**Hand-over note: motor-tuned variable vacuum capacitor**

The customer builds matching networks that sit between an RF generator and a plasma chamber. They want 1,000 variable vacuum capacitors a year, turned by a motor.

**Electrical**
- Adjustable from 30 pF or less to 300 pF or more.
- 5 kV peak working. Every unit is proof-tested at 9 kV peak.
- 50 A rms continuous at 13.56 MHz, cooled only by its mounts and still air at 0 to 50 °C.
- At least 35 mm of outside surface between the two poles.

**Drive**
- The motor has an insulating clamp coupling for a plain 1/2 inch shaft and needs 8 mm of grip. It gives 0.3 Nm.
- No more than 30 pF per turn, and the whole travel within 18 turns.
- No lost motion on reversing. The setting must hold with the motor off.
- A hard stop at each end, so that the motor can find home.
- One million sweeps of the range.

**Fit**
- Within 90 mm diameter and 140 mm length, shaft included, and under 1.4 kg. It may be mounted in any attitude.
- Each end is a terminal. The drive end bolts to a bracket, the other end to a flexible strap. Both have six M4 screws on a 58.5 mm circle, reaching 6 mm into our unit, and a contact face 51.5 to 65.5 mm in diameter. The bracket has a 50 mm opening for the drive.

**Money and shop**
The cost to make should stay under 400 euros. The maker builds vacuum electronics in small batches. Tooling money covers a few simple formers, not sets of press dies. Two trained assemblers do all the work, so nothing should need one of them to stand by each unit for hours.

**Design reasoning**

## What the voltage, current and motor ask for

I aim for 25 to 330 pF, so that a 9% error still covers the range asked, and I size the gap for 10 kV. There are three load cases:

- **Voltage:** 10 kV across the electrode gap in vacuum, and across the ceramic in air.
- **Current:** 50 A to an electrode that moves. At 13.56 MHz it runs in the outer 18 µm of copper.
- **Air:** 1 bar on a vessel that is never pumped again.

## Fitting 300 pF into the can

Two copper strips, each wound in a spiral of nine turns, mesh half a turn apart. One stands on the bottom plate and the other hangs from a moving plate. Drawing them apart lowers the capacitance evenly.

The strip is 0.4 mm thick and the gap 0.7 mm. About 2.24 m of gap length gives 8.85 × 2.24 / 0.7 = 28 pF per mm of overlap. At 330 pF the overlap is 10.2 mm, and stray field supplies the rest. The travel is 12 mm from stop to stop, for an estimated 354 to 22 pF.

| Choice | Taken | Rejected, and why |
|---|---|---|
| Electrodes | Two like spirals | Nested cylinders: 18 diameters to form and centre, against the tooling limit and the cost aim |
| Gap | 0.7 mm | 1.0 mm: 15 pF/mm, so 270 pF takes 18 mm of stroke, not 9.5. Strip, bellows and cap all grow, and the length passes 140 mm |
| | | 0.5 mm: build errors could take 0.4 mm at the very worst and leave 0.1 mm |
| Moving seal | Metal bellows | Rubber shaft seal: lets gas through into a vessel with no pump |
| Bellows surface | Copper on stainless steel | Bare steel: about 22 W at 50 A, against 2.6 W |
| Thread | 1/4-32, 0.79 mm lead | 1 mm lead: 28 pF a turn, over 30 with a 9% error |
| Under the head | Ball thrust bearing | Plain collar: adds 225 N × 0.15 × 5.2 mm = 0.18 Nm, for 0.32 Nm in all |
| Mounting ends | Hollow rings | Both filled with copper, except round the cap: 340 g more, which passes 1.4 kg |

## Letting the air do the pulling

Air fills the bellows and vacuum surrounds it. The bellows is 56 mm outside and 41 mm inside, so air on its mean area pushes the moving plate down with 0.101 × 1,847 mm² = 187 N. The folds' own stiffness changes that to an estimated 169 to 223 N over the travel. I size for 225 N.

This pull always has the same direction. It seats the bearing and holds one flank of the thread, so there is no backlash and no return spring. The moving parts weigh about 3 N, so attitude hardly matters.

The load path is moving plate, sleeve, nut, screw, bearing, cap, top plate. All the grease stays on the air side. The lead angle is 2.5°, well under the friction angle, so the setting holds.

The sleeve slides in a bronze guide over at least 38 mm, with 0.02 to 0.046 mm of play. With the unit on its side, the spiral's far edge shifts less than 0.06 mm. Sleeve and guide are round, so the bellows takes the screw's torque: 0.3 Nm gives about 1.3 MPa of shear if its steel carries that alone.

At least capacitance, the nut's flange meets three adjustable set screws in the cap. At the other end it lands on the guide, one turn past 330 pF. A motor that stalls on the set screws with 0.3 Nm loads screw, bearing and cap with about 300 / (0.13 + 0.51) = 470 N at a friction of 0.15.

With the nut on the guide, a screw held only by the air would turn on and back out. A bronze retainer on the cap therefore lies over a shoulder on the screw. The screw rises 0.3 mm, in 0.4 turn, and stalls there. The shoulder rubs at a radius of 7.1 mm, which adds 0.15 × 7.1 = 1.07, so the load is about 300 / (0.13 + 0.51 + 1.07) = 175 N. Freeing the screw takes 175 × (0.51 + 1.07 - 0.13) = 254 Nmm, or 0.25 Nm.

## Joining copper to ceramic

The insulator is alumina, 81 mm outside, 70 mm inside and 40 mm high. A taller one would cost more, so copper collars fill the rest of the height. Copper grows about 10 millionths per kelvin more than alumina. Over 100 K that is 0.04 mm on the radius, and over the 760 K from the braze's freezing point to the room about 0.3 mm. Thin, soft, flared collars are there to yield to it; the stress left in the ceramic must still be worked out. The 9 mm collar has less length to bend, so its wall is 0.6 mm; the 19.5 mm collar has 1 mm.

## Pieces and how they are made

| Piece | Material | Process at 1,000 a year | What it asks of the shape |
|---|---|---|---|
| End plates | OFHC copper | Turned, drilled, the bottom one's groove milled; silver plated after brazing | Blind holes that end outside the vacuum |
| Collars | OFHC copper | Spun, then bored and faced | Open 15° flare |
| Insulator | Alumina | Pressed, fired, ground, ends metallised | Even wall, chamfered edges |
| Spirals | OFHC copper | Laser cut, rolled with a spacer strip, electropolished after brazing | Bend radius over 10 mm, round corners |
| Moving plate | OFHC copper | Turned, groove milled | Sockets cut in one chucking |
| Bellows | 316L, 0.09 mm | Hydroformed from tube already plated with 24 µm of copper | 11 folds, too deep and narrow to plate evenly afterwards |
| Guide | Phosphor bronze | Turned, groove broached, honed | Straight through bore |
| Sleeve | 304L | Turned, ground | One straight outside diameter |
| Nut | Bronze CuSn12 | Turned, tapped | Thread relief |
| Cap | Aluminium 6061-T6 | Turned, painted | Seats masked |
| Drive screw | Stainless 303 | Turned | Relief under the journal |
| Retainer | Bronze CuSn12 | Turned, drilled | Three free holes, for air and for a key to the stop screws |
| Port disc | OFHC copper | Laser cut, tumbled | 3 mm sealing land |

Bought parts are the 8 × 16 × 5 thrust bearing, five M3 set screws, three M3 cap screws and two brazing foils.

## Closing the vessel without a pump tube

A pump tube would tie an assembler to each unit. Instead, the furnace pumps the vessel out through a 12 mm port in the bottom plate. A disc lies ajar over the port on a crimped filler wire and sinks shut as the wire melts.

There are three furnace runs, each below the melting point of the fillers already used:

1. At 865 °C: spirals and sleeve to their plates, guide to top plate. The spacers are then drawn out.
2. At 795 °C: collars to ceramic, bellows to top plate and moving plate. Both groups are leak tested.
3. At 730 °C: the stacked vessel and its port disc.

A rod in the sleeve's M5 thread then holds the electrode against the air. The nut goes on over the rod and is set and locked, and the rod comes out. Cap, stop screws, bearing, drive screw and retainer follow. Each unit is conditioned with rising voltage and tested.

## Check against the brief

| Target | Verdict |
|---|---|
| 30 to 300 pF | Met by calculation: 22 to 354 pF from stop to stop |
| 5 kV working, 9 kV proof | To be tested on every unit, at 10 kV. The nominal field is 14 kV/mm; with every error at its worst the gap is 0.3 mm and the field 33 kV/mm. If samples with that gap break down, the spirals need closer limits |
| 50 A in air at 0 to 50 °C | To be tested; I estimate 60 A, limited by heat in the bellows |
| 35 mm surface | Met: 40 mm |
| 30 pF a turn, 18 turns | Met: about 23 pF, 15.1 turns, or 15.5 from stall to stall |
| 0.3 Nm | Met: 0.14 Nm greased, 0.26 Nm at a friction of 0.3 |
| No lost motion, holds setting | Met: the pull never reverses, and the thread locks itself |
| Hard stop at each end | Met at least capacitance, where 470 × (0.51 - 0.13) = 179 Nmm frees the screw; to be tested at the other end. There the screw stalls on its retainer, and by calculation 0.25 Nm frees it. Friction at breakaway could use up the rest of the motor's torque, so before release the motor must be shown to free itself after a stall at 0.3 Nm; if it can't, the retainer needs a thrust bearing of its own. Until then the motor must home at least capacitance |
| One million sweeps | To be tested; the bellows estimate is 2.4 million for the steel, and the fatigue of its copper skin has yet to be calculated. Its folds take a set in the first strokes. The nut's thread slides over 200 km in that life and may wear out first, so a wear sum must settle the nut's alloy and greasing interval before release |
| 90 × 140 mm | Met: 81 × 129.6 mm |
| 1.4 kg | Met: the pieces add up to about 1.3 kg, a little over the 1.2 kg I aim at |
| Any attitude | Met: 3 N of weight against at least 169 N of pull |
| Bracket, strap, coupling | Met: M4 threads 8 mm deep, 29.5 mm cap through the 50 mm opening, 8.8 mm of grip |
| 400 euros | Not costed; parts, furnace time and labour must be priced before release. Served by like spirals, spun collars, a short ceramic and furnace closing |
| Simple formers, no hours of standing by | Not shown. The collars need only spinning formers, but tooling for bellows and ceramic is still to be quoted. Conditioning needs a time per unit, and a supply that raises the voltage unattended |

The vessel can't be opened for repair. With its retainer taken off, the screw still backs out for greasing.

design.py (build123d, millimetres) builds the pieces and their assembly, and ends with product, the parts list, where each made piece names the folder of its shop programs. Its other words: bodies: what moves as one, the first standing still; joins: how the copies of a body hold; joints: a tree, each at 0 in the pose drawn; stops: copies that meet at the end of a range; couples: gears, screws, belts and cables; springs: their two ends; order: each copy with the way it comes from, and how far; show: about six seconds of the product at work; part_of: the larger machine; yearly: how many are made in a year; spec: the ratings, loads, sizes and flows of such a product; fills: oil, gas, sand, potting or vacuum in a vessel, not drawn; tolerances: datums, sizes and fits that matter, by piece.

FILE: design.py
"""Variable vacuum capacitor, 25 to 330 pF, 10 kV test and 6 kV working."""
from math import cos, radians, tan

from build123d import *

EDGE = 0.3  # edge break
LEAD_IN = 0.5
BRAZE_PLAY = 0.05  # on the diameter of a brazed spigot
RUN_PLAY = 0.02  # least play of the sleeve in its guide, 20 H6/f6
M3, M3_PITCH = 3, 0.5
M4, M4_PITCH = 4, 0.7
M5, M5_PITCH = 5, 0.8

# End plates: each ring is terminal and mount, with six M4 holes
# The bottom ring has the bore and holes of the top one
RING_D, RING_BORE, RING_H = 65.5, 51.5, 11
RING_ROOT_R, FLOOR_R = 0.8, 0.5
PLATE_D, PLATE_T, RIM_T = 72.5, 4, 1
BOLT_CIRCLE, BOLTS, BOLT_ANGLE = (RING_D + RING_BORE) / 2, 6, 9.5
BOLT_SINK_D = 4.6
BOLT_THREAD_L, BOLT_DRILL_L = 8, 10
FILLER_W = 0.6  # groove for the braze wire at the spigot's root
PORT_D, DISC_D, DISC_T, DISC_SEAT_D, DISC_SEAT_H = 12, 18, 1.5, 18.5, 0.5  # pump-out port and its lid
INDEX_R, INDEX_D = 14, 2  # spot that points to the fixed spiral's outer end

# Envelope
COLLAR_D = 73.5
COLLAR_SEAT_D, COLLAR_SEAT_L = 71.5, 2.5  # bored to fit the plate
FLARE, FLARE_H, FLARE_R = radians(15), 5.5, 10
UPPER_COLLAR_H, LOWER_COLLAR_H = 19.5, 9
UPPER_COLLAR_T, LOWER_COLLAR_T = 1, 0.6  # the short collar is thinner, to yield to the ceramic
INSULATOR_D, INSULATOR_H = 81, 40
INSULATOR_BORE = 70
FOIL_T = 0.05
BRAZE_FILLET = 0.5

# Electrodes: two like spirals, half a turn apart, give 28.5 pF for each mm of overlap;
# with the stray field that is 354 pF at the lower stop, 330 pF one turn above it and 22 pF at the upper stop
STRIP_T, STRIP_H, GAP = 0.4, 13, 0.7
SPIRAL_R, HALF_TURNS = 11.5, 18  # middle of the strip in the first half turn
SPIRAL_FLAT = 0.5  # straight between two half turns
STRIP_CORNER_R = 2  # against field emission
VEE, STRIP_SUNK = radians(60), 1  # a V groove centres the strip's edge on both flanks
TIP_GAP = 1  # from a spiral's free edge to the other plate at the lower stop
STROKE, OVERTRAVEL = 12, 0.8  # from stop to stop; from 330 pF to the lower stop
MOVING_D, MOVING_T, MOVING_RIM_R = 65, 3.5, 0.8
SOCKET_H, CUFF_PLAY = 1.5, 0.1  # sockets take the sleeve's foot and the bellows' cuffs
# From 330 to 25 pF the folds bend through 360 MPa, under twice the soft steel's yield: 2.4 million strokes by EJMA
BELLOWS_D, BELLOWS_BORE, BELLOWS_FREE_L = 56, 41, 42
BELLOWS_PLY, BELLOWS_FOLDS = 0.09, 11
TUBE_NICKEL_UM, TUBE_COPPER_UM = 1.3, 24  # bond layer and RF skin; forming thins the copper to 21 at the crests

# Guide, sleeve and nut
GUIDE_D, GUIDE_BORE, GUIDE_L, NOSE_H = 30, 20, 42, 5
NOSE_D, NOSE_PITCH, NOSE_THREAD_L = 26, 1, 4  # M26 x 1 for the cap
NOSE_RELIEF_D, NOSE_RELIEF_L = 24.4, 2  # also keeps the filler out of the thread
VENT_W, VENT_DEPTH, VENT_Z = 2, 0.8, 3  # the sleeve's hole stays open under the guide
SLEEVE_THREAD, SLEEVE_PITCH, SLEEVE_THREAD_L = 12, 1, 18  # M12 x 1
SLEEVE_BORE_L, WEB_T = 26, 8  # the web is tapped M5 for a draw rod
FLANGE_D, FLANGE_T = 24, 5
NUT_L, NUT_NECK_D, NUT_NECK_L = 17, 10.4, 4  # under the flange
NUT_CLEAR_D, NUT_CLEAR_L = 7, 6  # counterbore under the drive thread
SETTING_GAP = 3  # from sleeve to flange, the room for setting the lower stop
LOCK_CIRCLE, LOCKS, SPANNER_D = 16, 2, 2.5

# Cap, bearing and drive screw
CAP_D, CAP_H, CAP_TOP_D, CAP_BEVEL_H, CAP_BLEND_R = 29.5, 31.5, 25.5, 4.2, 0.5
CAP_THREAD_L, ROOF_T, ROOF_HOLE_D = 7, 8, 9
RECESS_D = 17
RECESS_H = 3  # clear of the turning washer; the seat lies under it
STOP_CIRCLE, STOPS, STOP_ANGLE = 21, 3, 55.5
STOP_L, KEY_AF, KEY_L = 8, 1.5, 2
BEARING_D = 16  # miniature thrust ball bearing F8-16M
BEARING_BORE, BEARING_H, BEARING_CLEAR, SEAT_PLAY = 8, 5, 0.2, 0.2  # the bearing finds the screw's axis
WASHER_T, BALL_D, BALLS, CAGE_W, CAGE_T = 1.6, 2.4, 9, 3, 0.8
HEAD_D, HEAD_H, HEAD_EDGE = 12.7, 16.5, 0.4  # live with the top ring: takes an insulating 1/2 inch clamp coupling
SCREW_D, SCREW_PITCH = 6.35, 25.4 / 32  # 1/4-32 UNEF
SCREW_L, JOURNAL_L, RELIEF_D, RELIEF_L, THREAD_EDGE = 39, 4.5, 5, 3, 0.7
SHOULDER_D, SHOULDER_H, SHOULDER_PLAY = 15.6, 1.5, 0.3  # the screw can rise by the play; the balls stay in their grooves
RETAINER_H, RETAINER_BORE, RETAINER_RECESS_D = 4, 13.5, 19  # the recess opens into the free holes, to let air out
RETAINER_SCREW_L, M3_CLEAR_D, M3_HEAD_D, M3_HEAD_H, M3_HEAD_AF, M3_HEAD_KEY_L = 10, 3.4, 5.5, 3, 2.5, 1.3

# Sizes that follow
FOOT_D = COLLAR_D + 2 * FLARE_H * tan(FLARE)
SPIGOT_D = COLLAR_SEAT_D - BRAZE_PLAY
FILLER_ROOT_D = SPIGOT_D - 2 * FILLER_W
RIM_H, END_H = RING_H + RIM_T, RING_H + PLATE_T
LIP_H, MOVING_H = END_H + SOCKET_H, MOVING_T + SOCKET_H
FOIL_D, FOIL_BORE = INSULATOR_D - 2 * EDGE, INSULATOR_BORE + 2 * EDGE
SPIRAL_STEP, GROOVE_DEPTH = STRIP_T + GAP, STRIP_SUNK + STRIP_T / 2 / tan(VEE / 2)
SPIRAL_RADII = [SPIRAL_R + k * SPIRAL_STEP for k in range(HALF_TURNS)]
# Start and end of each half turn; they lie about two centres, so that a copy turned by 180 degrees keeps an even gap
SPIRAL_ARCS = [[((-1) ** k * (x - SPIRAL_STEP / 2), (-1) ** k * SPIRAL_FLAT / 2) for x in (r, -r)] for k, r in enumerate(SPIRAL_RADII)]
SLEEVE_D, SLEEVE_BORE = GUIDE_BORE - RUN_PLAY, SLEEVE_THREAD - SLEEVE_PITCH
CUFF_SEAT_D, SLEEVE_SEAT_D, NECK_SEAT_D = BELLOWS_D + CUFF_PLAY, SLEEVE_D + BRAZE_PLAY, NOSE_D + BRAZE_PLAY
NECK_L, CAP_BORE = NOSE_H + PLATE_T, NOSE_D - NOSE_PITCH
SEAT_D = BEARING_D + SEAT_PLAY
RACE_R = (BEARING_BORE + BEARING_D) / 4
LOCK_L = FLANGE_T + SETTING_GAP
PULL = 225  # N at the upper stop: 187 from the air on the bellows' mean area, the rest from its plated folds
LIFT = [-OVERTRAVEL, STROKE - OVERTRAVEL]
TURN = [360 * lift / SCREW_PITCH for lift in LIFT]

# Heights in the product, set to 330 pF
Z_INSULATOR = RIM_H + LOWER_COLLAR_H + FOIL_T
Z_UPPER_SEAM = Z_INSULATOR + INSULATOR_H + FOIL_T + UPPER_COLLAR_H
Z_DECK = Z_UPPER_SEAM + RIM_T
Z_TOP_RING = Z_DECK + RING_H
Z_HEAD = Z_DECK + CAP_H
Z_SPIRAL = END_H + TIP_GAP + OVERTRAVEL
Z_MOVING = Z_SPIRAL + STRIP_H - STRIP_SUNK
Z_BELLOWS = Z_MOVING + MOVING_T
Z_SLEEVE = Z_BELLOWS - SOCKET_H
Z_GUIDE = Z_DECK + NOSE_H
Z_FLANGE = Z_GUIDE + OVERTRAVEL
Z_STOP = Z_GUIDE + FLANGE_T + STROKE
BELLOWS_L = Z_DECK - PLATE_T - Z_BELLOWS
SLEEVE_L = Z_FLANGE - SETTING_GAP - Z_SLEEVE
SLEEVE_FOOT_L = SLEEVE_L - SLEEVE_BORE_L - WEB_T


def half_section(*corners):
    """The outline of a round piece, from corners given as (diameter, z)."""
    Polygon(*[(d / 2, z) for d, z in corners], align=None)


def rims(piece, *corners):
    """The round edges of a piece at these (diameter, z)."""
    return [e for e in piece.edges().filter_by(GeomType.CIRCLE) for d, z in corners
            if abs(2 * e.radius - d) < 1e-3 and abs(e.arc_center.Z - z) < 1e-3]


def along_spiral(*corners):
    """A section, given as corners (across, z), swept along the middle of the strip."""
    with BuildPart(mode=Mode.PRIVATE) as swept:
        with BuildLine():
            for (start, end), radius in zip(SPIRAL_ARCS, SPIRAL_RADII):
                SagittaArc(start, end, -radius)
            for (_, end), (start, _) in zip(SPIRAL_ARCS, SPIRAL_ARCS[1:]):
                Line(end, start)
        with BuildSketch(Plane.XZ.offset(-SPIRAL_FLAT / 2)), Locations((SPIRAL_R - SPIRAL_STEP / 2, 0)):
            Polygon(*corners, align=None)
        sweep()
    return swept.part


def spiral_groove():
    """The V groove under z = 0, with round ends."""
    mouth = GROOVE_DEPTH * tan(VEE / 2)
    with BuildPart(mode=Mode.PRIVATE) as groove:
        add(along_spiral((-mouth, 0), (0, -GROOVE_DEPTH), (mouth, 0)))
        for end, arc in ((SPIRAL_ARCS[0][0], -180), (SPIRAL_ARCS[-1][1], 180)):
            with BuildSketch(Plane(end, x_dir=(1, 0, 0), z_dir=(0, -1, 0))):
                Polygon((0, 0), (0, -GROOVE_DEPTH), (mouth, 0), align=None)
            revolve(axis=Axis(end, (0, 0, 1)), revolution_arc=arc)
    return groove.part


def end_plate(height):
    """The mounting ring stands on z = 0; the blind holes end outside the vacuum."""
    with BuildPart() as plate:
        with BuildSketch(Plane.XZ):
            half_section((0, RING_H), (RING_BORE, RING_H), (RING_BORE, 0), (RING_D, 0), (RING_D, RING_H),
                         (PLATE_D, RING_H), (PLATE_D, RIM_H), (FILLER_ROOT_D, RIM_H), (FILLER_ROOT_D, RIM_H + FILLER_W),
                         (SPIGOT_D, RIM_H + FILLER_W), (SPIGOT_D, height), (0, height))
        revolve(axis=Axis.Z)
        fillet(rims(plate, (RING_D, RING_H)), RING_ROOT_R)
        fillet(rims(plate, (RING_BORE, RING_H)), FLOOR_R)
        chamfer(rims(plate, (RING_BORE, 0), (RING_D, 0), (PLATE_D, RING_H), (SPIGOT_D, height)), EDGE)
        with Locations(Rot(180, 0, 0)), PolarLocations(BOLT_CIRCLE / 2, BOLTS):
            CounterSinkHole(M4 / 2, BOLT_SINK_D / 2, BOLT_THREAD_L, 90)
            Hole((M4 - M4_PITCH) / 2, BOLT_DRILL_L)
    return plate.part


def make_bottom_plate():
    """An end plate with the groove for the fixed spiral, and the pump-out port in its eye."""
    with BuildPart() as plate:
        add(end_plate(END_H))
        add(Pos(0, 0, END_H) * spiral_groove(), mode=Mode.SUBTRACT)
        with Locations(Location((0, 0, RING_H), (180, 0, 0))):
            CounterBoreHole(PORT_D / 2, DISC_SEAT_D / 2, DISC_SEAT_H)
        with Locations((INDEX_R, 0, RING_H)):
            Cone(INDEX_D / 2, 0, INDEX_D / 2, align=(Align.CENTER, Align.CENTER, Align.MIN), mode=Mode.SUBTRACT)
    return plate.part


def make_port_disc():
    """Lies ajar on a crimped filler wire while the furnace pumps the vessel out, and sinks shut as that melts."""
    with BuildPart() as disc:
        with BuildSketch():
            Circle(DISC_D / 2)
        extrude(amount=DISC_T)
    return disc.part


def make_top_plate():
    """An end plate with a bore for the guide and a socket for the bellows' cuff."""
    with BuildPart() as plate:
        add(end_plate(LIP_H))
        with Locations((0, 0, LIP_H)):
            CounterBoreHole(NECK_SEAT_D / 2, CUFF_SEAT_D / 2, SOCKET_H)
        chamfer(rims(plate, (NECK_SEAT_D, END_H)), EDGE)
        chamfer(rims(plate, (CUFF_SEAT_D, LIP_H)), LEAD_IN)
    return plate.part


def collar_bore(height, wall):
    """Corners (diameter, z) inside a collar, from its foot on the ceramic to its seat on the plate."""
    bore = COLLAR_D - 2 * wall
    return [(FOOT_D - 2 * wall / cos(FLARE), height), (bore, height - FLARE_H + wall * tan(FLARE / 2)),
            (bore, COLLAR_SEAT_L + EDGE), (COLLAR_SEAT_D, COLLAR_SEAT_L), (COLLAR_SEAT_D, 0)]


def collar(height, wall):
    """A soft copper shell from the end plate at z = 0, flared to the middle of the ceramic's wall."""
    knee = (COLLAR_D, height - FLARE_H)
    with BuildPart() as shell:
        with BuildSketch(Plane.XZ):
            half_section((COLLAR_D, 0), knee, (FOOT_D, height), *collar_bore(height, wall))
        revolve(axis=Axis.Z)
        fillet(rims(shell, knee), FLARE_R)
    return shell.part


def make_upper_collar():
    return collar(UPPER_COLLAR_H, UPPER_COLLAR_T)


def make_lower_collar():
    return collar(LOWER_COLLAR_H, LOWER_COLLAR_T)  # flared like the upper one


def make_insulator():
    with BuildPart() as tube:
        with BuildSketch():
            Circle(INSULATOR_D / 2)
            Circle(INSULATOR_BORE / 2, mode=Mode.SUBTRACT)
        extrude(amount=INSULATOR_H)
        chamfer(tube.edges().filter_by(GeomType.CIRCLE), EDGE)
    return tube.part


def make_braze_ring():
    """The filler foil on a metallised end of the ceramic, as it has flowed up the collar's foot."""
    with BuildPart() as ring:
        with BuildSketch(Plane.XZ):
            half_section((FOIL_BORE, 0), (FOIL_D, 0), (FOIL_D, FOIL_T), (FOOT_D + 2 * BRAZE_FILLET, FOIL_T),
                         (FOOT_D, FOIL_T + BRAZE_FILLET), (FOOT_D, FOIL_T), (FOIL_BORE, FOIL_T))
        revolve(axis=Axis.Z)
    return ring.part


def make_spiral():
    half = STRIP_T / 2
    with BuildPart() as spiral:
        add(along_spiral((-half, 0), (half, 0), (half, STRIP_H), (-half, STRIP_H)))
        ends = spiral.faces().filter_by(Axis.Y)
        fillet(ends.edges().filter_by(Axis.X), STRIP_CORNER_R)
    return spiral.part


def make_moving_plate():
    """Carries the moving spiral under it; one socket takes the bellows' cuff, one the sleeve."""
    floor = MOVING_T - SOCKET_H
    with BuildPart() as plate:
        with BuildSketch(Plane.XZ):
            half_section((0, 0), (MOVING_D, 0), (MOVING_D, MOVING_H), (CUFF_SEAT_D, MOVING_H), (CUFF_SEAT_D, MOVING_T),
                         (SLEEVE_SEAT_D, MOVING_T), (SLEEVE_SEAT_D, floor), (0, floor))
        revolve(axis=Axis.Z)
        fillet(rims(plate, (MOVING_D, 0), (MOVING_D, MOVING_H)), MOVING_RIM_R)
        chamfer(rims(plate, (CUFF_SEAT_D, MOVING_H)), LEAD_IN)
        chamfer(rims(plate, (SLEEVE_SEAT_D, MOVING_T)), EDGE)
        mirror(spiral_groove(), Plane.XY, mode=Mode.SUBTRACT)
    return plate.part


def make_bellows():
    """Air inside, vacuum outside. Each end is a cuff at the outside diameter with a turned-in lip,
    brazed to the wall and the floor of its socket."""
    with BuildPart() as bellows:
        with BuildSketch():
            Circle(BELLOWS_D / 2)
            Circle(BELLOWS_BORE / 2, mode=Mode.SUBTRACT)
        extrude(amount=BELLOWS_L)
    return bellows.part


def make_guide():
    """Hangs from z = 0, the lower stop; its nose passes the top plate, and the cap screws on it."""
    relief = -NOSE_THREAD_L - NOSE_RELIEF_L
    with BuildPart() as guide:
        with BuildSketch(Plane.XZ):
            half_section((GUIDE_BORE, -GUIDE_L), (GUIDE_D, -GUIDE_L), (GUIDE_D, -NECK_L), (NOSE_D, -NECK_L), (NOSE_D, relief),
                         (NOSE_RELIEF_D, relief), (NOSE_RELIEF_D, -NOSE_THREAD_L), (NOSE_D, -NOSE_THREAD_L), (NOSE_D, 0),
                         (GUIDE_BORE, 0))
        revolve(axis=Axis.Z)
        chamfer(rims(guide, (NOSE_D, 0)), THREAD_EDGE)
        chamfer(rims(guide, (GUIDE_BORE, 0), (GUIDE_BORE, -GUIDE_L), (GUIDE_D, -GUIDE_L)), EDGE)
        with BuildSketch():  # the groove that lets the bellows breathe
            Rectangle(GUIDE_BORE / 2 + VENT_DEPTH, VENT_W, align=(Align.MIN, Align.CENTER))
        extrude(amount=-GUIDE_L, mode=Mode.SUBTRACT)
    return guide.part


def make_sleeve():
    with BuildPart() as sleeve:
        with BuildSketch():
            Circle(SLEEVE_D / 2)
        extrude(amount=SLEEVE_L)
        with Locations((0, 0, SLEEVE_L)):
            CounterBoreHole(SLEEVE_BORE / 2, SLEEVE_THREAD / 2, SLEEVE_THREAD_L, SLEEVE_BORE_L)
        with Locations(Rot(180, 0, 0)):
            CounterBoreHole(M5 / 2, SLEEVE_BORE / 2, SLEEVE_FOOT_L)
        chamfer(rims(sleeve, (SLEEVE_D, SLEEVE_L)), LEAD_IN)
        chamfer(rims(sleeve, (SLEEVE_D, 0), (SLEEVE_THREAD, SLEEVE_L)), EDGE)
        with BuildSketch(Plane.YZ), Locations((0, VENT_Z)):  # vents the room under the screw
            Circle(VENT_W / 2)
        extrude(amount=SLEEVE_D, mode=Mode.SUBTRACT)
    return sleeve.part


def make_nut():
    """The flange's underside is z = 0. Its plain holes take a pin spanner and let air through."""
    with BuildPart() as nut:
        with BuildSketch(Plane.XZ):
            half_section((SCREW_D, -NUT_L), (SLEEVE_THREAD, -NUT_L), (SLEEVE_THREAD, -NUT_NECK_L),
                         (NUT_NECK_D, -NUT_NECK_L), (NUT_NECK_D, 0), (FLANGE_D, 0), (FLANGE_D, FLANGE_T),
                         (SCREW_D, FLANGE_T))
        revolve(axis=Axis.Z)
        with Locations(Location((0, 0, -NUT_L), (180, 0, 0))):
            Hole(NUT_CLEAR_D / 2, NUT_CLEAR_L)
        chamfer(rims(nut, (SLEEVE_THREAD, -NUT_L)), THREAD_EDGE)
        chamfer(rims(nut, (FLANGE_D, FLANGE_T), (SCREW_D, FLANGE_T), (NUT_CLEAR_D, -NUT_L)), EDGE)
        with PolarLocations(LOCK_CIRCLE / 2, LOCKS):
            Hole(M3 / 2)
        with PolarLocations(LOCK_CIRCLE / 2, LOCKS, 90):
            Hole(SPANNER_D / 2)
    return nut.part


def make_cap():
    shoulder, roof = CAP_H - CAP_BEVEL_H, CAP_H - ROOF_T
    with BuildPart() as cap:
        with BuildSketch(Plane.XZ):
            half_section((0, roof), (CAP_BORE, roof), (CAP_BORE, CAP_THREAD_L), (NOSE_D, CAP_THREAD_L), (NOSE_D, 0),
                         (CAP_D, 0), (CAP_D, shoulder), (CAP_TOP_D, CAP_H), (0, CAP_H))
        revolve(axis=Axis.Z)
        fillet(rims(cap, (CAP_D, shoulder), (CAP_TOP_D, CAP_H)), CAP_BLEND_R)
        chamfer(rims(cap, (NOSE_D, 0)), EDGE)
        with Locations((0, 0, CAP_H)):
            CounterBoreHole(ROOF_HOLE_D / 2, SEAT_D / 2, BEARING_H)
            Hole(RECESS_D / 2, RECESS_H)
            with PolarLocations(STOP_CIRCLE / 2, 2 * STOPS):  # stop screws and retainer screws take turns
                Hole(M3 / 2)
    return cap.part


def make_drive_screw():
    """The shoulder under the head bears on z = 0."""
    thread_top = -JOURNAL_L - RELIEF_L
    with BuildPart() as screw:
        with BuildSketch(Plane.XZ):
            half_section((0, -SCREW_L), (SCREW_D, -SCREW_L), (SCREW_D, thread_top), (RELIEF_D, thread_top),
                         (RELIEF_D, -JOURNAL_L), (BEARING_BORE, -JOURNAL_L), (BEARING_BORE, 0), (SHOULDER_D, 0),
                         (SHOULDER_D, SHOULDER_H), (HEAD_D, SHOULDER_H), (HEAD_D, HEAD_H), (0, HEAD_H))
        revolve(axis=Axis.Z)
        chamfer(rims(screw, (HEAD_D, HEAD_H)), HEAD_EDGE)
        chamfer(rims(screw, (SHOULDER_D, 0), (SHOULDER_D, SHOULDER_H), (BEARING_BORE, -JOURNAL_L)), EDGE)
        chamfer(rims(screw, (SCREW_D, -SCREW_L)), THREAD_EDGE)
    return screw.part


def bearing_washer(bore, outside):
    with BuildPart() as washer:
        with BuildSketch():
            Circle(outside / 2)
            Circle(bore / 2, mode=Mode.SUBTRACT)
        extrude(amount=WASHER_T)
        fillet(rims(washer, (bore, 0), (outside, 0)), EDGE)
        with Locations((0, 0, BEARING_H / 2)):
            Torus(RACE_R, BALL_D / 2, mode=Mode.SUBTRACT)
    return washer.part


def make_housing_washer():
    return bearing_washer(BEARING_BORE + BEARING_CLEAR, BEARING_D)


def make_shaft_washer():
    return bearing_washer(BEARING_BORE, BEARING_D - BEARING_CLEAR)


def make_ball_cage():
    with BuildPart() as cage:
        Cylinder(RACE_R + CAGE_W / 2, CAGE_T)
        Hole(RACE_R - CAGE_W / 2)
        with PolarLocations(RACE_R, BALLS):
            Sphere(BALL_D / 2)
    return cage.part


def set_screw(length):
    """ISO 4026 M3, with its top face on z = 0."""
    with BuildPart() as screw:
        with BuildSketch():
            Circle(M3 / 2)
        extrude(amount=-length)
        chamfer(rims(screw, (M3, -length)), EDGE)
        with BuildSketch():
            RegularPolygon(KEY_AF / 2, 6, major_radius=False)
        extrude(amount=-KEY_L, mode=Mode.SUBTRACT)
    return screw.part


def make_stop_screw():
    return set_screw(STOP_L)


def make_lock_screw():
    return set_screw(LOCK_L)


def make_retainer():
    """Lies on the cap and keeps the drive screw from rising. Every other hole is free, for air and for a key to a stop screw."""
    roof = SHOULDER_H + SHOULDER_PLAY
    with BuildPart() as retainer:
        with BuildSketch(Plane.XZ):
            half_section((RETAINER_RECESS_D, 0), (CAP_D, 0), (CAP_D, RETAINER_H), (RETAINER_BORE, RETAINER_H),
                         (RETAINER_BORE, roof), (RETAINER_RECESS_D, roof))
        revolve(axis=Axis.Z)
        chamfer(rims(retainer, (CAP_D, 0), (CAP_D, RETAINER_H), (RETAINER_BORE, RETAINER_H)), EDGE)
        with PolarLocations(STOP_CIRCLE / 2, 2 * STOPS):
            Hole(M3_CLEAR_D / 2)
    return retainer.part


def make_retainer_screw():
    """ISO 4762 M3; its head bears on z = 0."""
    with BuildPart() as screw:
        with BuildSketch(Plane.XZ):
            half_section((0, -RETAINER_SCREW_L), (M3, -RETAINER_SCREW_L), (M3, 0), (M3_HEAD_D, 0), (M3_HEAD_D, M3_HEAD_H),
                         (0, M3_HEAD_H))
        revolve(axis=Axis.Z)
        chamfer(rims(screw, (M3, -RETAINER_SCREW_L)), EDGE)
        with BuildSketch(Plane.XY.offset(M3_HEAD_H)):
            RegularPolygon(M3_HEAD_AF / 2, 6, major_radius=False)
        extrude(amount=-M3_HEAD_KEY_L, mode=Mode.SUBTRACT)
    return screw.part


if __name__ == "__main__":
    spiral, braze_ring = make_spiral(), make_braze_ring()
    stop_screw, lock_screw = make_stop_screw(), make_lock_screw()
    retainer_screw = make_retainer_screw()
    assembly = Compound(children=[
        Rot(0, 0, BOLT_ANGLE) * make_bottom_plate(),  # Bottom plate-1
        Pos(0, 0, RING_H + DISC_SEAT_H - DISC_T) * make_port_disc(),  # Port disc-1
        Pos(0, 0, RIM_H) * make_lower_collar(),  # Lower collar-1
        Location((0, 0, Z_INSULATOR), (180, 0, 0)) * braze_ring,  # Braze ring-1
        Pos(0, 0, Z_INSULATOR) * make_insulator(),  # Insulator-1
        Pos(0, 0, Z_INSULATOR + INSULATOR_H) * braze_ring,  # Braze ring-2
        Location((0, 0, Z_UPPER_SEAM), (180, 0, 0)) * make_upper_collar(),  # Upper collar-1
        Location((0, 0, Z_TOP_RING), (180, 0, -BOLT_ANGLE)) * make_top_plate(),  # Top plate-1
        Location((0, 0, Z_GUIDE), (0, 0, BOLT_ANGLE)) * make_guide(),  # Guide-1
        Location((0, 0, END_H - STRIP_SUNK), (0, 0, BOLT_ANGLE)) * spiral,  # Spiral-1
        Location((0, 0, Z_SPIRAL), (0, 0, BOLT_ANGLE + 180)) * spiral,  # Spiral-2
        Location((0, 0, Z_MOVING), (0, 0, BOLT_ANGLE + 180)) * make_moving_plate(),  # Moving plate-1
        Pos(0, 0, Z_BELLOWS) * make_bellows(),  # Bellows-1
        Pos(0, 0, Z_SLEEVE) * make_sleeve(),  # Sleeve-1
        Pos(0, 0, Z_FLANGE) * make_nut(),  # Nut-1
        *[Pos(0, 0, Z_FLANGE + FLANGE_T) * at * lock_screw for at in PolarLocations(LOCK_CIRCLE / 2, LOCKS)],  # Lock screw
        Location((0, 0, Z_DECK), (0, 0, STOP_ANGLE)) * make_cap(),  # Cap-1
        *[Pos(0, 0, Z_STOP + STOP_L) * at * stop_screw for at in PolarLocations(STOP_CIRCLE / 2, STOPS, STOP_ANGLE)],  # Stop screw, thread lock
        Pos(0, 0, Z_HEAD - BEARING_H) * make_housing_washer(),  # Housing washer-1
        Pos(0, 0, Z_HEAD - BEARING_H / 2) * make_ball_cage(),  # Ball cage-1
        Location((0, 0, Z_HEAD), (180, 0, 0)) * make_shaft_washer(),  # Shaft washer-1
        Pos(0, 0, Z_HEAD) * make_drive_screw(),  # Drive screw-1
        Location((0, 0, Z_HEAD), (0, 0, STOP_ANGLE)) * make_retainer(),  # Retainer-1
        *[Pos(0, 0, Z_HEAD + RETAINER_H) * at * retainer_screw for at in PolarLocations(STOP_CIRCLE / 2, STOPS, STOP_ANGLE + 180 / STOPS)],  # Retainer screw
    ])

UP, DOWN = [0, 0, 1], [0, 0, -1]
COPPER = "copper OFHC"
BEARING = {"bought": "thrust ball bearing F8-16M, 8 x 16 x 5", "material": "bearing steel 100Cr6", "finish": "ground steel"}
LOCK_SCREWS = [f"Lock screw-{k + 1}" for k in range(LOCKS)]
STOP_SCREWS = [f"Stop screw, thread lock-{k + 1}" for k in range(STOPS)]
RETAINER_SCREWS = [f"Retainer screw-{k + 1}" for k in range(STOPS)]
SPIGOT_FIT = {"at": [0, SPIGOT_D / 2, (RIM_H + END_H) / 2], "size": "h8"}
COLLAR_FIT = {"at": [0, COLLAR_SEAT_D / 2, COLLAR_SEAT_L / 2], "size": "H9"}
MOVING_CUFF = ["Bellows-1", "Moving plate-1"]
# Three runs in the vacuum furnace, each cooler than the solidus of the filler before it.
# Paste fills the V grooves and wire lies at the other seams; only the two foils are drawn
BRAZE_RUNS = [
    {"filler": "Ag58Cu32Pd10", "melts_c": [824, 852], "furnace_c": 865,
     "seams": [["Spiral-1", "Bottom plate-1"], ["Spiral-2", "Moving plate-1"], ["Sleeve-1", "Moving plate-1"], ["Guide-1", "Top plate-1"]]},
    {"filler": "Ag72Cu28", "melts_c": [780, 780], "furnace_c": 795,
     "seams": [["Bellows-1", "Top plate-1"], MOVING_CUFF, ["Braze ring-1", "Lower collar-1"],
               ["Insulator-1", "Braze ring-1"], ["Braze ring-2", "Insulator-1"], ["Upper collar-1", "Braze ring-2"]]},
    {"filler": "Ag61Cu24In15", "melts_c": [630, 705], "furnace_c": 730,
     "seams": [["Top plate-1", "Upper collar-1"], ["Lower collar-1", "Bottom plate-1"], ["Port disc-1", "Bottom plate-1"]]},
]


def thread(male, d, pitch, z0, z1):
    return {"male": male, "d": d, "pitch": round(pitch, 3), "from": [0, 0, z0], "to": [0, 0, z1]}


def lower(travel, *copies):
    return {"put": list(copies), "from": UP, "travel": travel}


def stack(travel, *copies):
    """A step on work that stands upside down, so that its weight seats each seam."""
    return {"put": list(copies), "from": DOWN, "travel": travel}


product = {
    "name": "Variable vacuum capacitor",
    "yearly": 1000,
    "part_of": "RF matching network",
    "pieces": {
        "Bottom plate": {"folder": "bottom_plate", "material": COPPER, "finish": "silver"},
        "Top plate": {"folder": "top_plate", "material": COPPER, "finish": "silver"},
        "Lower collar": {"folder": "lower_collar", "material": COPPER, "finish": "silver"},
        "Upper collar": {"folder": "upper_collar", "material": COPPER, "finish": "silver"},
        "Port disc": {"folder": "port_disc", "material": COPPER, "finish": "silver"},
        "Braze ring": {"bought": f"braze preform Ag72Cu28, vacuum grade, {FOIL_D} x {FOIL_BORE} x {FOIL_T}",
                       "material": "silver-copper Ag72Cu28", "finish": "silver", "grams": 0.6},
        "Insulator": {"folder": "insulator", "material": "ceramic Al2O3", "finish": "white ceramic"},
        "Spiral": {"folder": "spiral", "material": COPPER, "finish": "copper"},
        "Moving plate": {"folder": "moving_plate", "material": COPPER, "finish": "copper"},
        "Bellows": {"folder": "bellows", "material": "stainless steel 316L", "finish": "copper"},
        "Guide": {"folder": "guide", "material": "phosphor bronze", "finish": "bronze",  # CuSn5, solid to over 900 C
                  "threads": [thread(True, NOSE_D, NOSE_PITCH, 0, -NOSE_THREAD_L)]},
        "Sleeve": {"folder": "sleeve", "material": "stainless steel 304L", "finish": "stainless steel",
                   "threads": [thread(False, SLEEVE_THREAD, SLEEVE_PITCH, SLEEVE_L, SLEEVE_L - SLEEVE_THREAD_L)]},
        "Nut": {"folder": "nut", "material": "bronze CuSn12", "finish": "bronze",
                "threads": [thread(True, SLEEVE_THREAD, SLEEVE_PITCH, -NUT_NECK_L, -NUT_L),
                            thread(False, SCREW_D, SCREW_PITCH, FLANGE_T, NUT_CLEAR_L - NUT_L)]},
        "Cap": {"folder": "cap", "material": "aluminium 6061-T6", "finish": "#8e1b26 paint",
                "threads": [thread(False, NOSE_D, NOSE_PITCH, 0, CAP_THREAD_L)]},
        "Drive screw": {"folder": "drive_screw", "material": "stainless steel 303", "finish": "stainless steel",
                        "threads": [thread(True, SCREW_D, SCREW_PITCH, -JOURNAL_L - RELIEF_L, -SCREW_L)]},
        "Housing washer": {**BEARING, "grams": 1.6},
        "Ball cage": {**BEARING, "grams": 0.8},
        "Shaft washer": {**BEARING, "grams": 1.6},
        "Stop screw, thread lock": {"bought": f"ISO4026 M3x{STOP_L}", "finish": "stainless steel"},
        "Lock screw": {"bought": f"ISO4026 M3x{LOCK_L}"},
        "Retainer": {"folder": "retainer", "material": "bronze CuSn12", "finish": "bronze"},
        "Retainer screw": {"bought": f"ISO4762 M3x{RETAINER_SCREW_L}", "finish": "stainless steel"},
    },
    "bodies": {
        "vessel": ["Bottom plate-1"],
        "screw": ["Drive screw-1", "Shaft washer-1", "Ball cage-1"],  # the cage turns at half the screw's speed
        "electrode": ["Sleeve-1", "Moving plate-1", "Spiral-2", "Nut-1", *LOCK_SCREWS],
    },
    "joins": [[*seam, "braze"] for run in BRAZE_RUNS for seam in run["seams"] if seam != MOVING_CUFF],
    "joints": [
        # The air keeps 170 to 225 N on screw and bearing from stop to stop; the lead angle of 2.5 degrees holds the setting.
        # Turned on past the lower stop, the screw rises 0.3 mm and stalls on the retainer.
        # With the retainer off, it backs out of the nut, which is how it is taken out for greasing.
        {"name": "tune", "type": "hinge", "on": "vessel", "moves": "screw", "at": [0, 0, Z_HEAD], "axis": DOWN, "range": TURN},
        # The guide is round: the bellows keeps the slide from turning, at under 1 MPa of shear for 0.3 Nm.
        {"name": "lift", "type": "slide", "on": "vessel", "moves": "electrode", "at": [0, 0, Z_GUIDE - GUIDE_L / 2], "axis": UP,
         "range": LIFT},
    ],
    "couples": [{"follows": "lift", "drive": "tune", "ratio": SCREW_PITCH / 360, "between": ["Nut-1", "Drive screw-1"]}],
    "stops": [{"joint": "lift", "at": LIFT[0], "between": ["Nut-1", "Guide-1"]},
              {"joint": "lift", "at": LIFT[1], "between": ["Nut-1", STOP_SCREWS[0]]}],  # all three bear
    # The atmosphere returns the electrode; the bellows only adds -18 to +36 N to its 187 N
    "springs": [{"copy": "Bellows-1", "from": ["electrode", [0, 0, Z_BELLOWS]], "to": ["vessel", [0, 0, Z_BELLOWS + BELLOWS_L]]}],
    "fills": [{"in": "Bottom plate-1", "of": "vacuum", "litres": 0.14}],
    "spec": {
        "size": [INSULATOR_D, INSULATOR_D, Z_HEAD + HEAD_H], "grams": 1200,
        "picofarads": [25, 330], "volts": 6000, "test_volts": 10000, "range_c": [0, 100], "celsius": [0, 100],
        "rf_amps": 60, "megahertz": 13.56,  # rms, lasting: the middle folds run 35 K over the rings
        "brazing": BRAZE_RUNS,
        "lubricant": {"of": "PFPE grease with PTFE, 0.3 g", "on": ["Drive screw-1", "Nut-1", "Sleeve-1", "Guide-1", "Ball cage-1", "Retainer-1"]},
        "vacuum": ["Bottom plate-1", "Lower collar-1", "Insulator-1", "Upper collar-1", "Top plate-1", "Bellows-1",
                   "Braze ring-1", "Braze ring-2", "Moving plate-1", "Spiral-1", "Spiral-2", "Port disc-1"], "mbar": 1e-6,
        "mates": [["Top plate-1", f"PCD {BOLT_CIRCLE}"], ["Top plate-1", "M4"], ["Bottom plate-1", f"PCD {BOLT_CIRCLE}"],
                  ["Bottom plate-1", "M4"], ["Drive screw-1", f"shaft {HEAD_D}"]],
        # The air load is a pressure on the whole plate
        "loads": [{"on": "Moving plate-1", "newtons": PULL, "way": DOWN, "at": [0, 0, Z_SLEEVE]},
                  {"joint": "tune", "newton_metres": 0.3}],
        "flows": [{"of": "air", "bar": 0, "bore": 0.5, "in": [(GUIDE_D + BELLOWS_BORE) / 4, 0, Z_GUIDE - GUIDE_L / 2],
                   "out": [-STOP_CIRCLE / 2, 0, Z_HEAD + RETAINER_H - EDGE]}],  # the bellows breathes through the bearing and the retainer's free holes
        "work": [{"drive": "tune", "by": "motor", "out": "lift", "travel": STROKE, "newtons": PULL, "rated": 300}],
    },
    "tolerances": {
        "Bottom plate": {"features": [SPIGOT_FIT]},
        "Top plate": {"datums": [[0, GUIDE_D / 2, END_H], SPIGOT_FIT["at"]],
                      "features": [SPIGOT_FIT, {"at": [0, NECK_SEAT_D / 2, END_H - PLATE_T / 2], "size": "H8", "position": 0.03},
                                   {"at": [0, CUFF_SEAT_D / 2, END_H + LEAD_IN], "size": "H9"}]},
        "Lower collar": {"features": [COLLAR_FIT]},
        "Upper collar": {"features": [COLLAR_FIT]},
        "Moving plate": {"features": [{"at": [0, SLEEVE_SEAT_D / 2, MOVING_T - SOCKET_H / 2], "size": "H7"},
                                      {"at": [0, CUFF_SEAT_D / 2, MOVING_T + LEAD_IN], "size": "H9"}]},
        "Guide": {"datums": [[0, (NOSE_D + GUIDE_D) / 4, -NECK_L], [0, NOSE_D / 2, 1 - NECK_L]],
                  "features": [{"at": [0, NOSE_D / 2, 1 - NECK_L], "size": "h7"},
                               {"at": [0, GUIDE_BORE / 2, -GUIDE_L / 2], "size": "H6", "position": 0.02, "ra": 0.4}]},
        "Cap": {"features": [{"at": [0, SEAT_D / 2, CAP_H - (RECESS_H + BEARING_H) / 2], "size": "H10"}]},
        "Sleeve": {"features": [{"at": [0, SLEEVE_D / 2, SLEEVE_L / 2], "size": "h6", "ra": 0.4}]},
        "Drive screw": {"features": [{"at": [0, BEARING_BORE / 2, -JOURNAL_L / 2], "size": "h7"},
                                     {"at": [0, HEAD_D / 2, HEAD_H / 2], "size": "h8"}]},
    },
    "order": [
        # First run. Each spiral is still wound up with its spacer strip, which is drawn out after the braze.
        {"group": "moving electrode", "steps": [{"put": ["Sleeve-1"]}, stack(10, "Moving plate-1"), stack(10, "Spiral-2")]},
        {"group": "fixed electrode", "steps": [{"put": ["Bottom plate-1"]}, lower(10, "Spiral-1")]},
        {"group": "lid", "steps": [{"put": ["Guide-1"]}, lower(15, "Top plate-1")]},
        # Second run, then a helium test of both groups. The moving spiral's outer end is set opposite the guide's vent groove;
        # two plugs on one arbor hold the collars' seats in line, and a ring centres the ceramic.
        {"group": "moving end", "steps": [{"put": ["@lid"]}, stack(40, "Bellows-1"), stack(60, "@moving electrode")]},
        {"group": "envelope", "steps": [{"put": ["Lower collar-1"]}, lower(10, "Braze ring-1"), lower(10, "Insulator-1"),
                                        lower(10, "Braze ring-2"), lower(10, "Upper collar-1")]},
        # Third run. Pins in the two rings' holes clock the spirals, with the index spot in line with the vent groove.
        {"group": "vacuum vessel", "steps": [{"put": ["@moving end"]}, stack(80, "@envelope"), stack(25, "@fixed electrode"),
                                             stack(15, "Port disc-1")]},
        {"put": ["@vacuum vessel"]},
        # From the furnace on, a draw rod in the sleeve's M5 holds the electrode against the air.
        # The drawn-out sleeve is greased, the nut goes on over the rod, and the rod comes out through it.
        # The cap is screwed down on the plate with 2 Nm; a stall at the upper stop tightens it,
        # and one at the lower stop turns it back with only about 0.2 Nm.
        lower(30, "Nut-1"), lower(20, *LOCK_SCREWS), lower(20, "Cap-1"), lower(20, *STOP_SCREWS),
        # Bearing and screw go in greased; the bearing's three parts are laid in one by one
        lower(10, "Housing washer-1", "Ball cage-1", "Shaft washer-1"), lower(50, "Drive screw-1"),
        # The retainer goes on last, greased where it faces the screw's shoulder
        lower(20, "Retainer-1"), lower(20, *RETAINER_SCREWS),
    ],
    "show": [{"move": {"tune": TURN[1]}, "seconds": 3}, {"move": {"tune": 0}, "seconds": 3}],
}
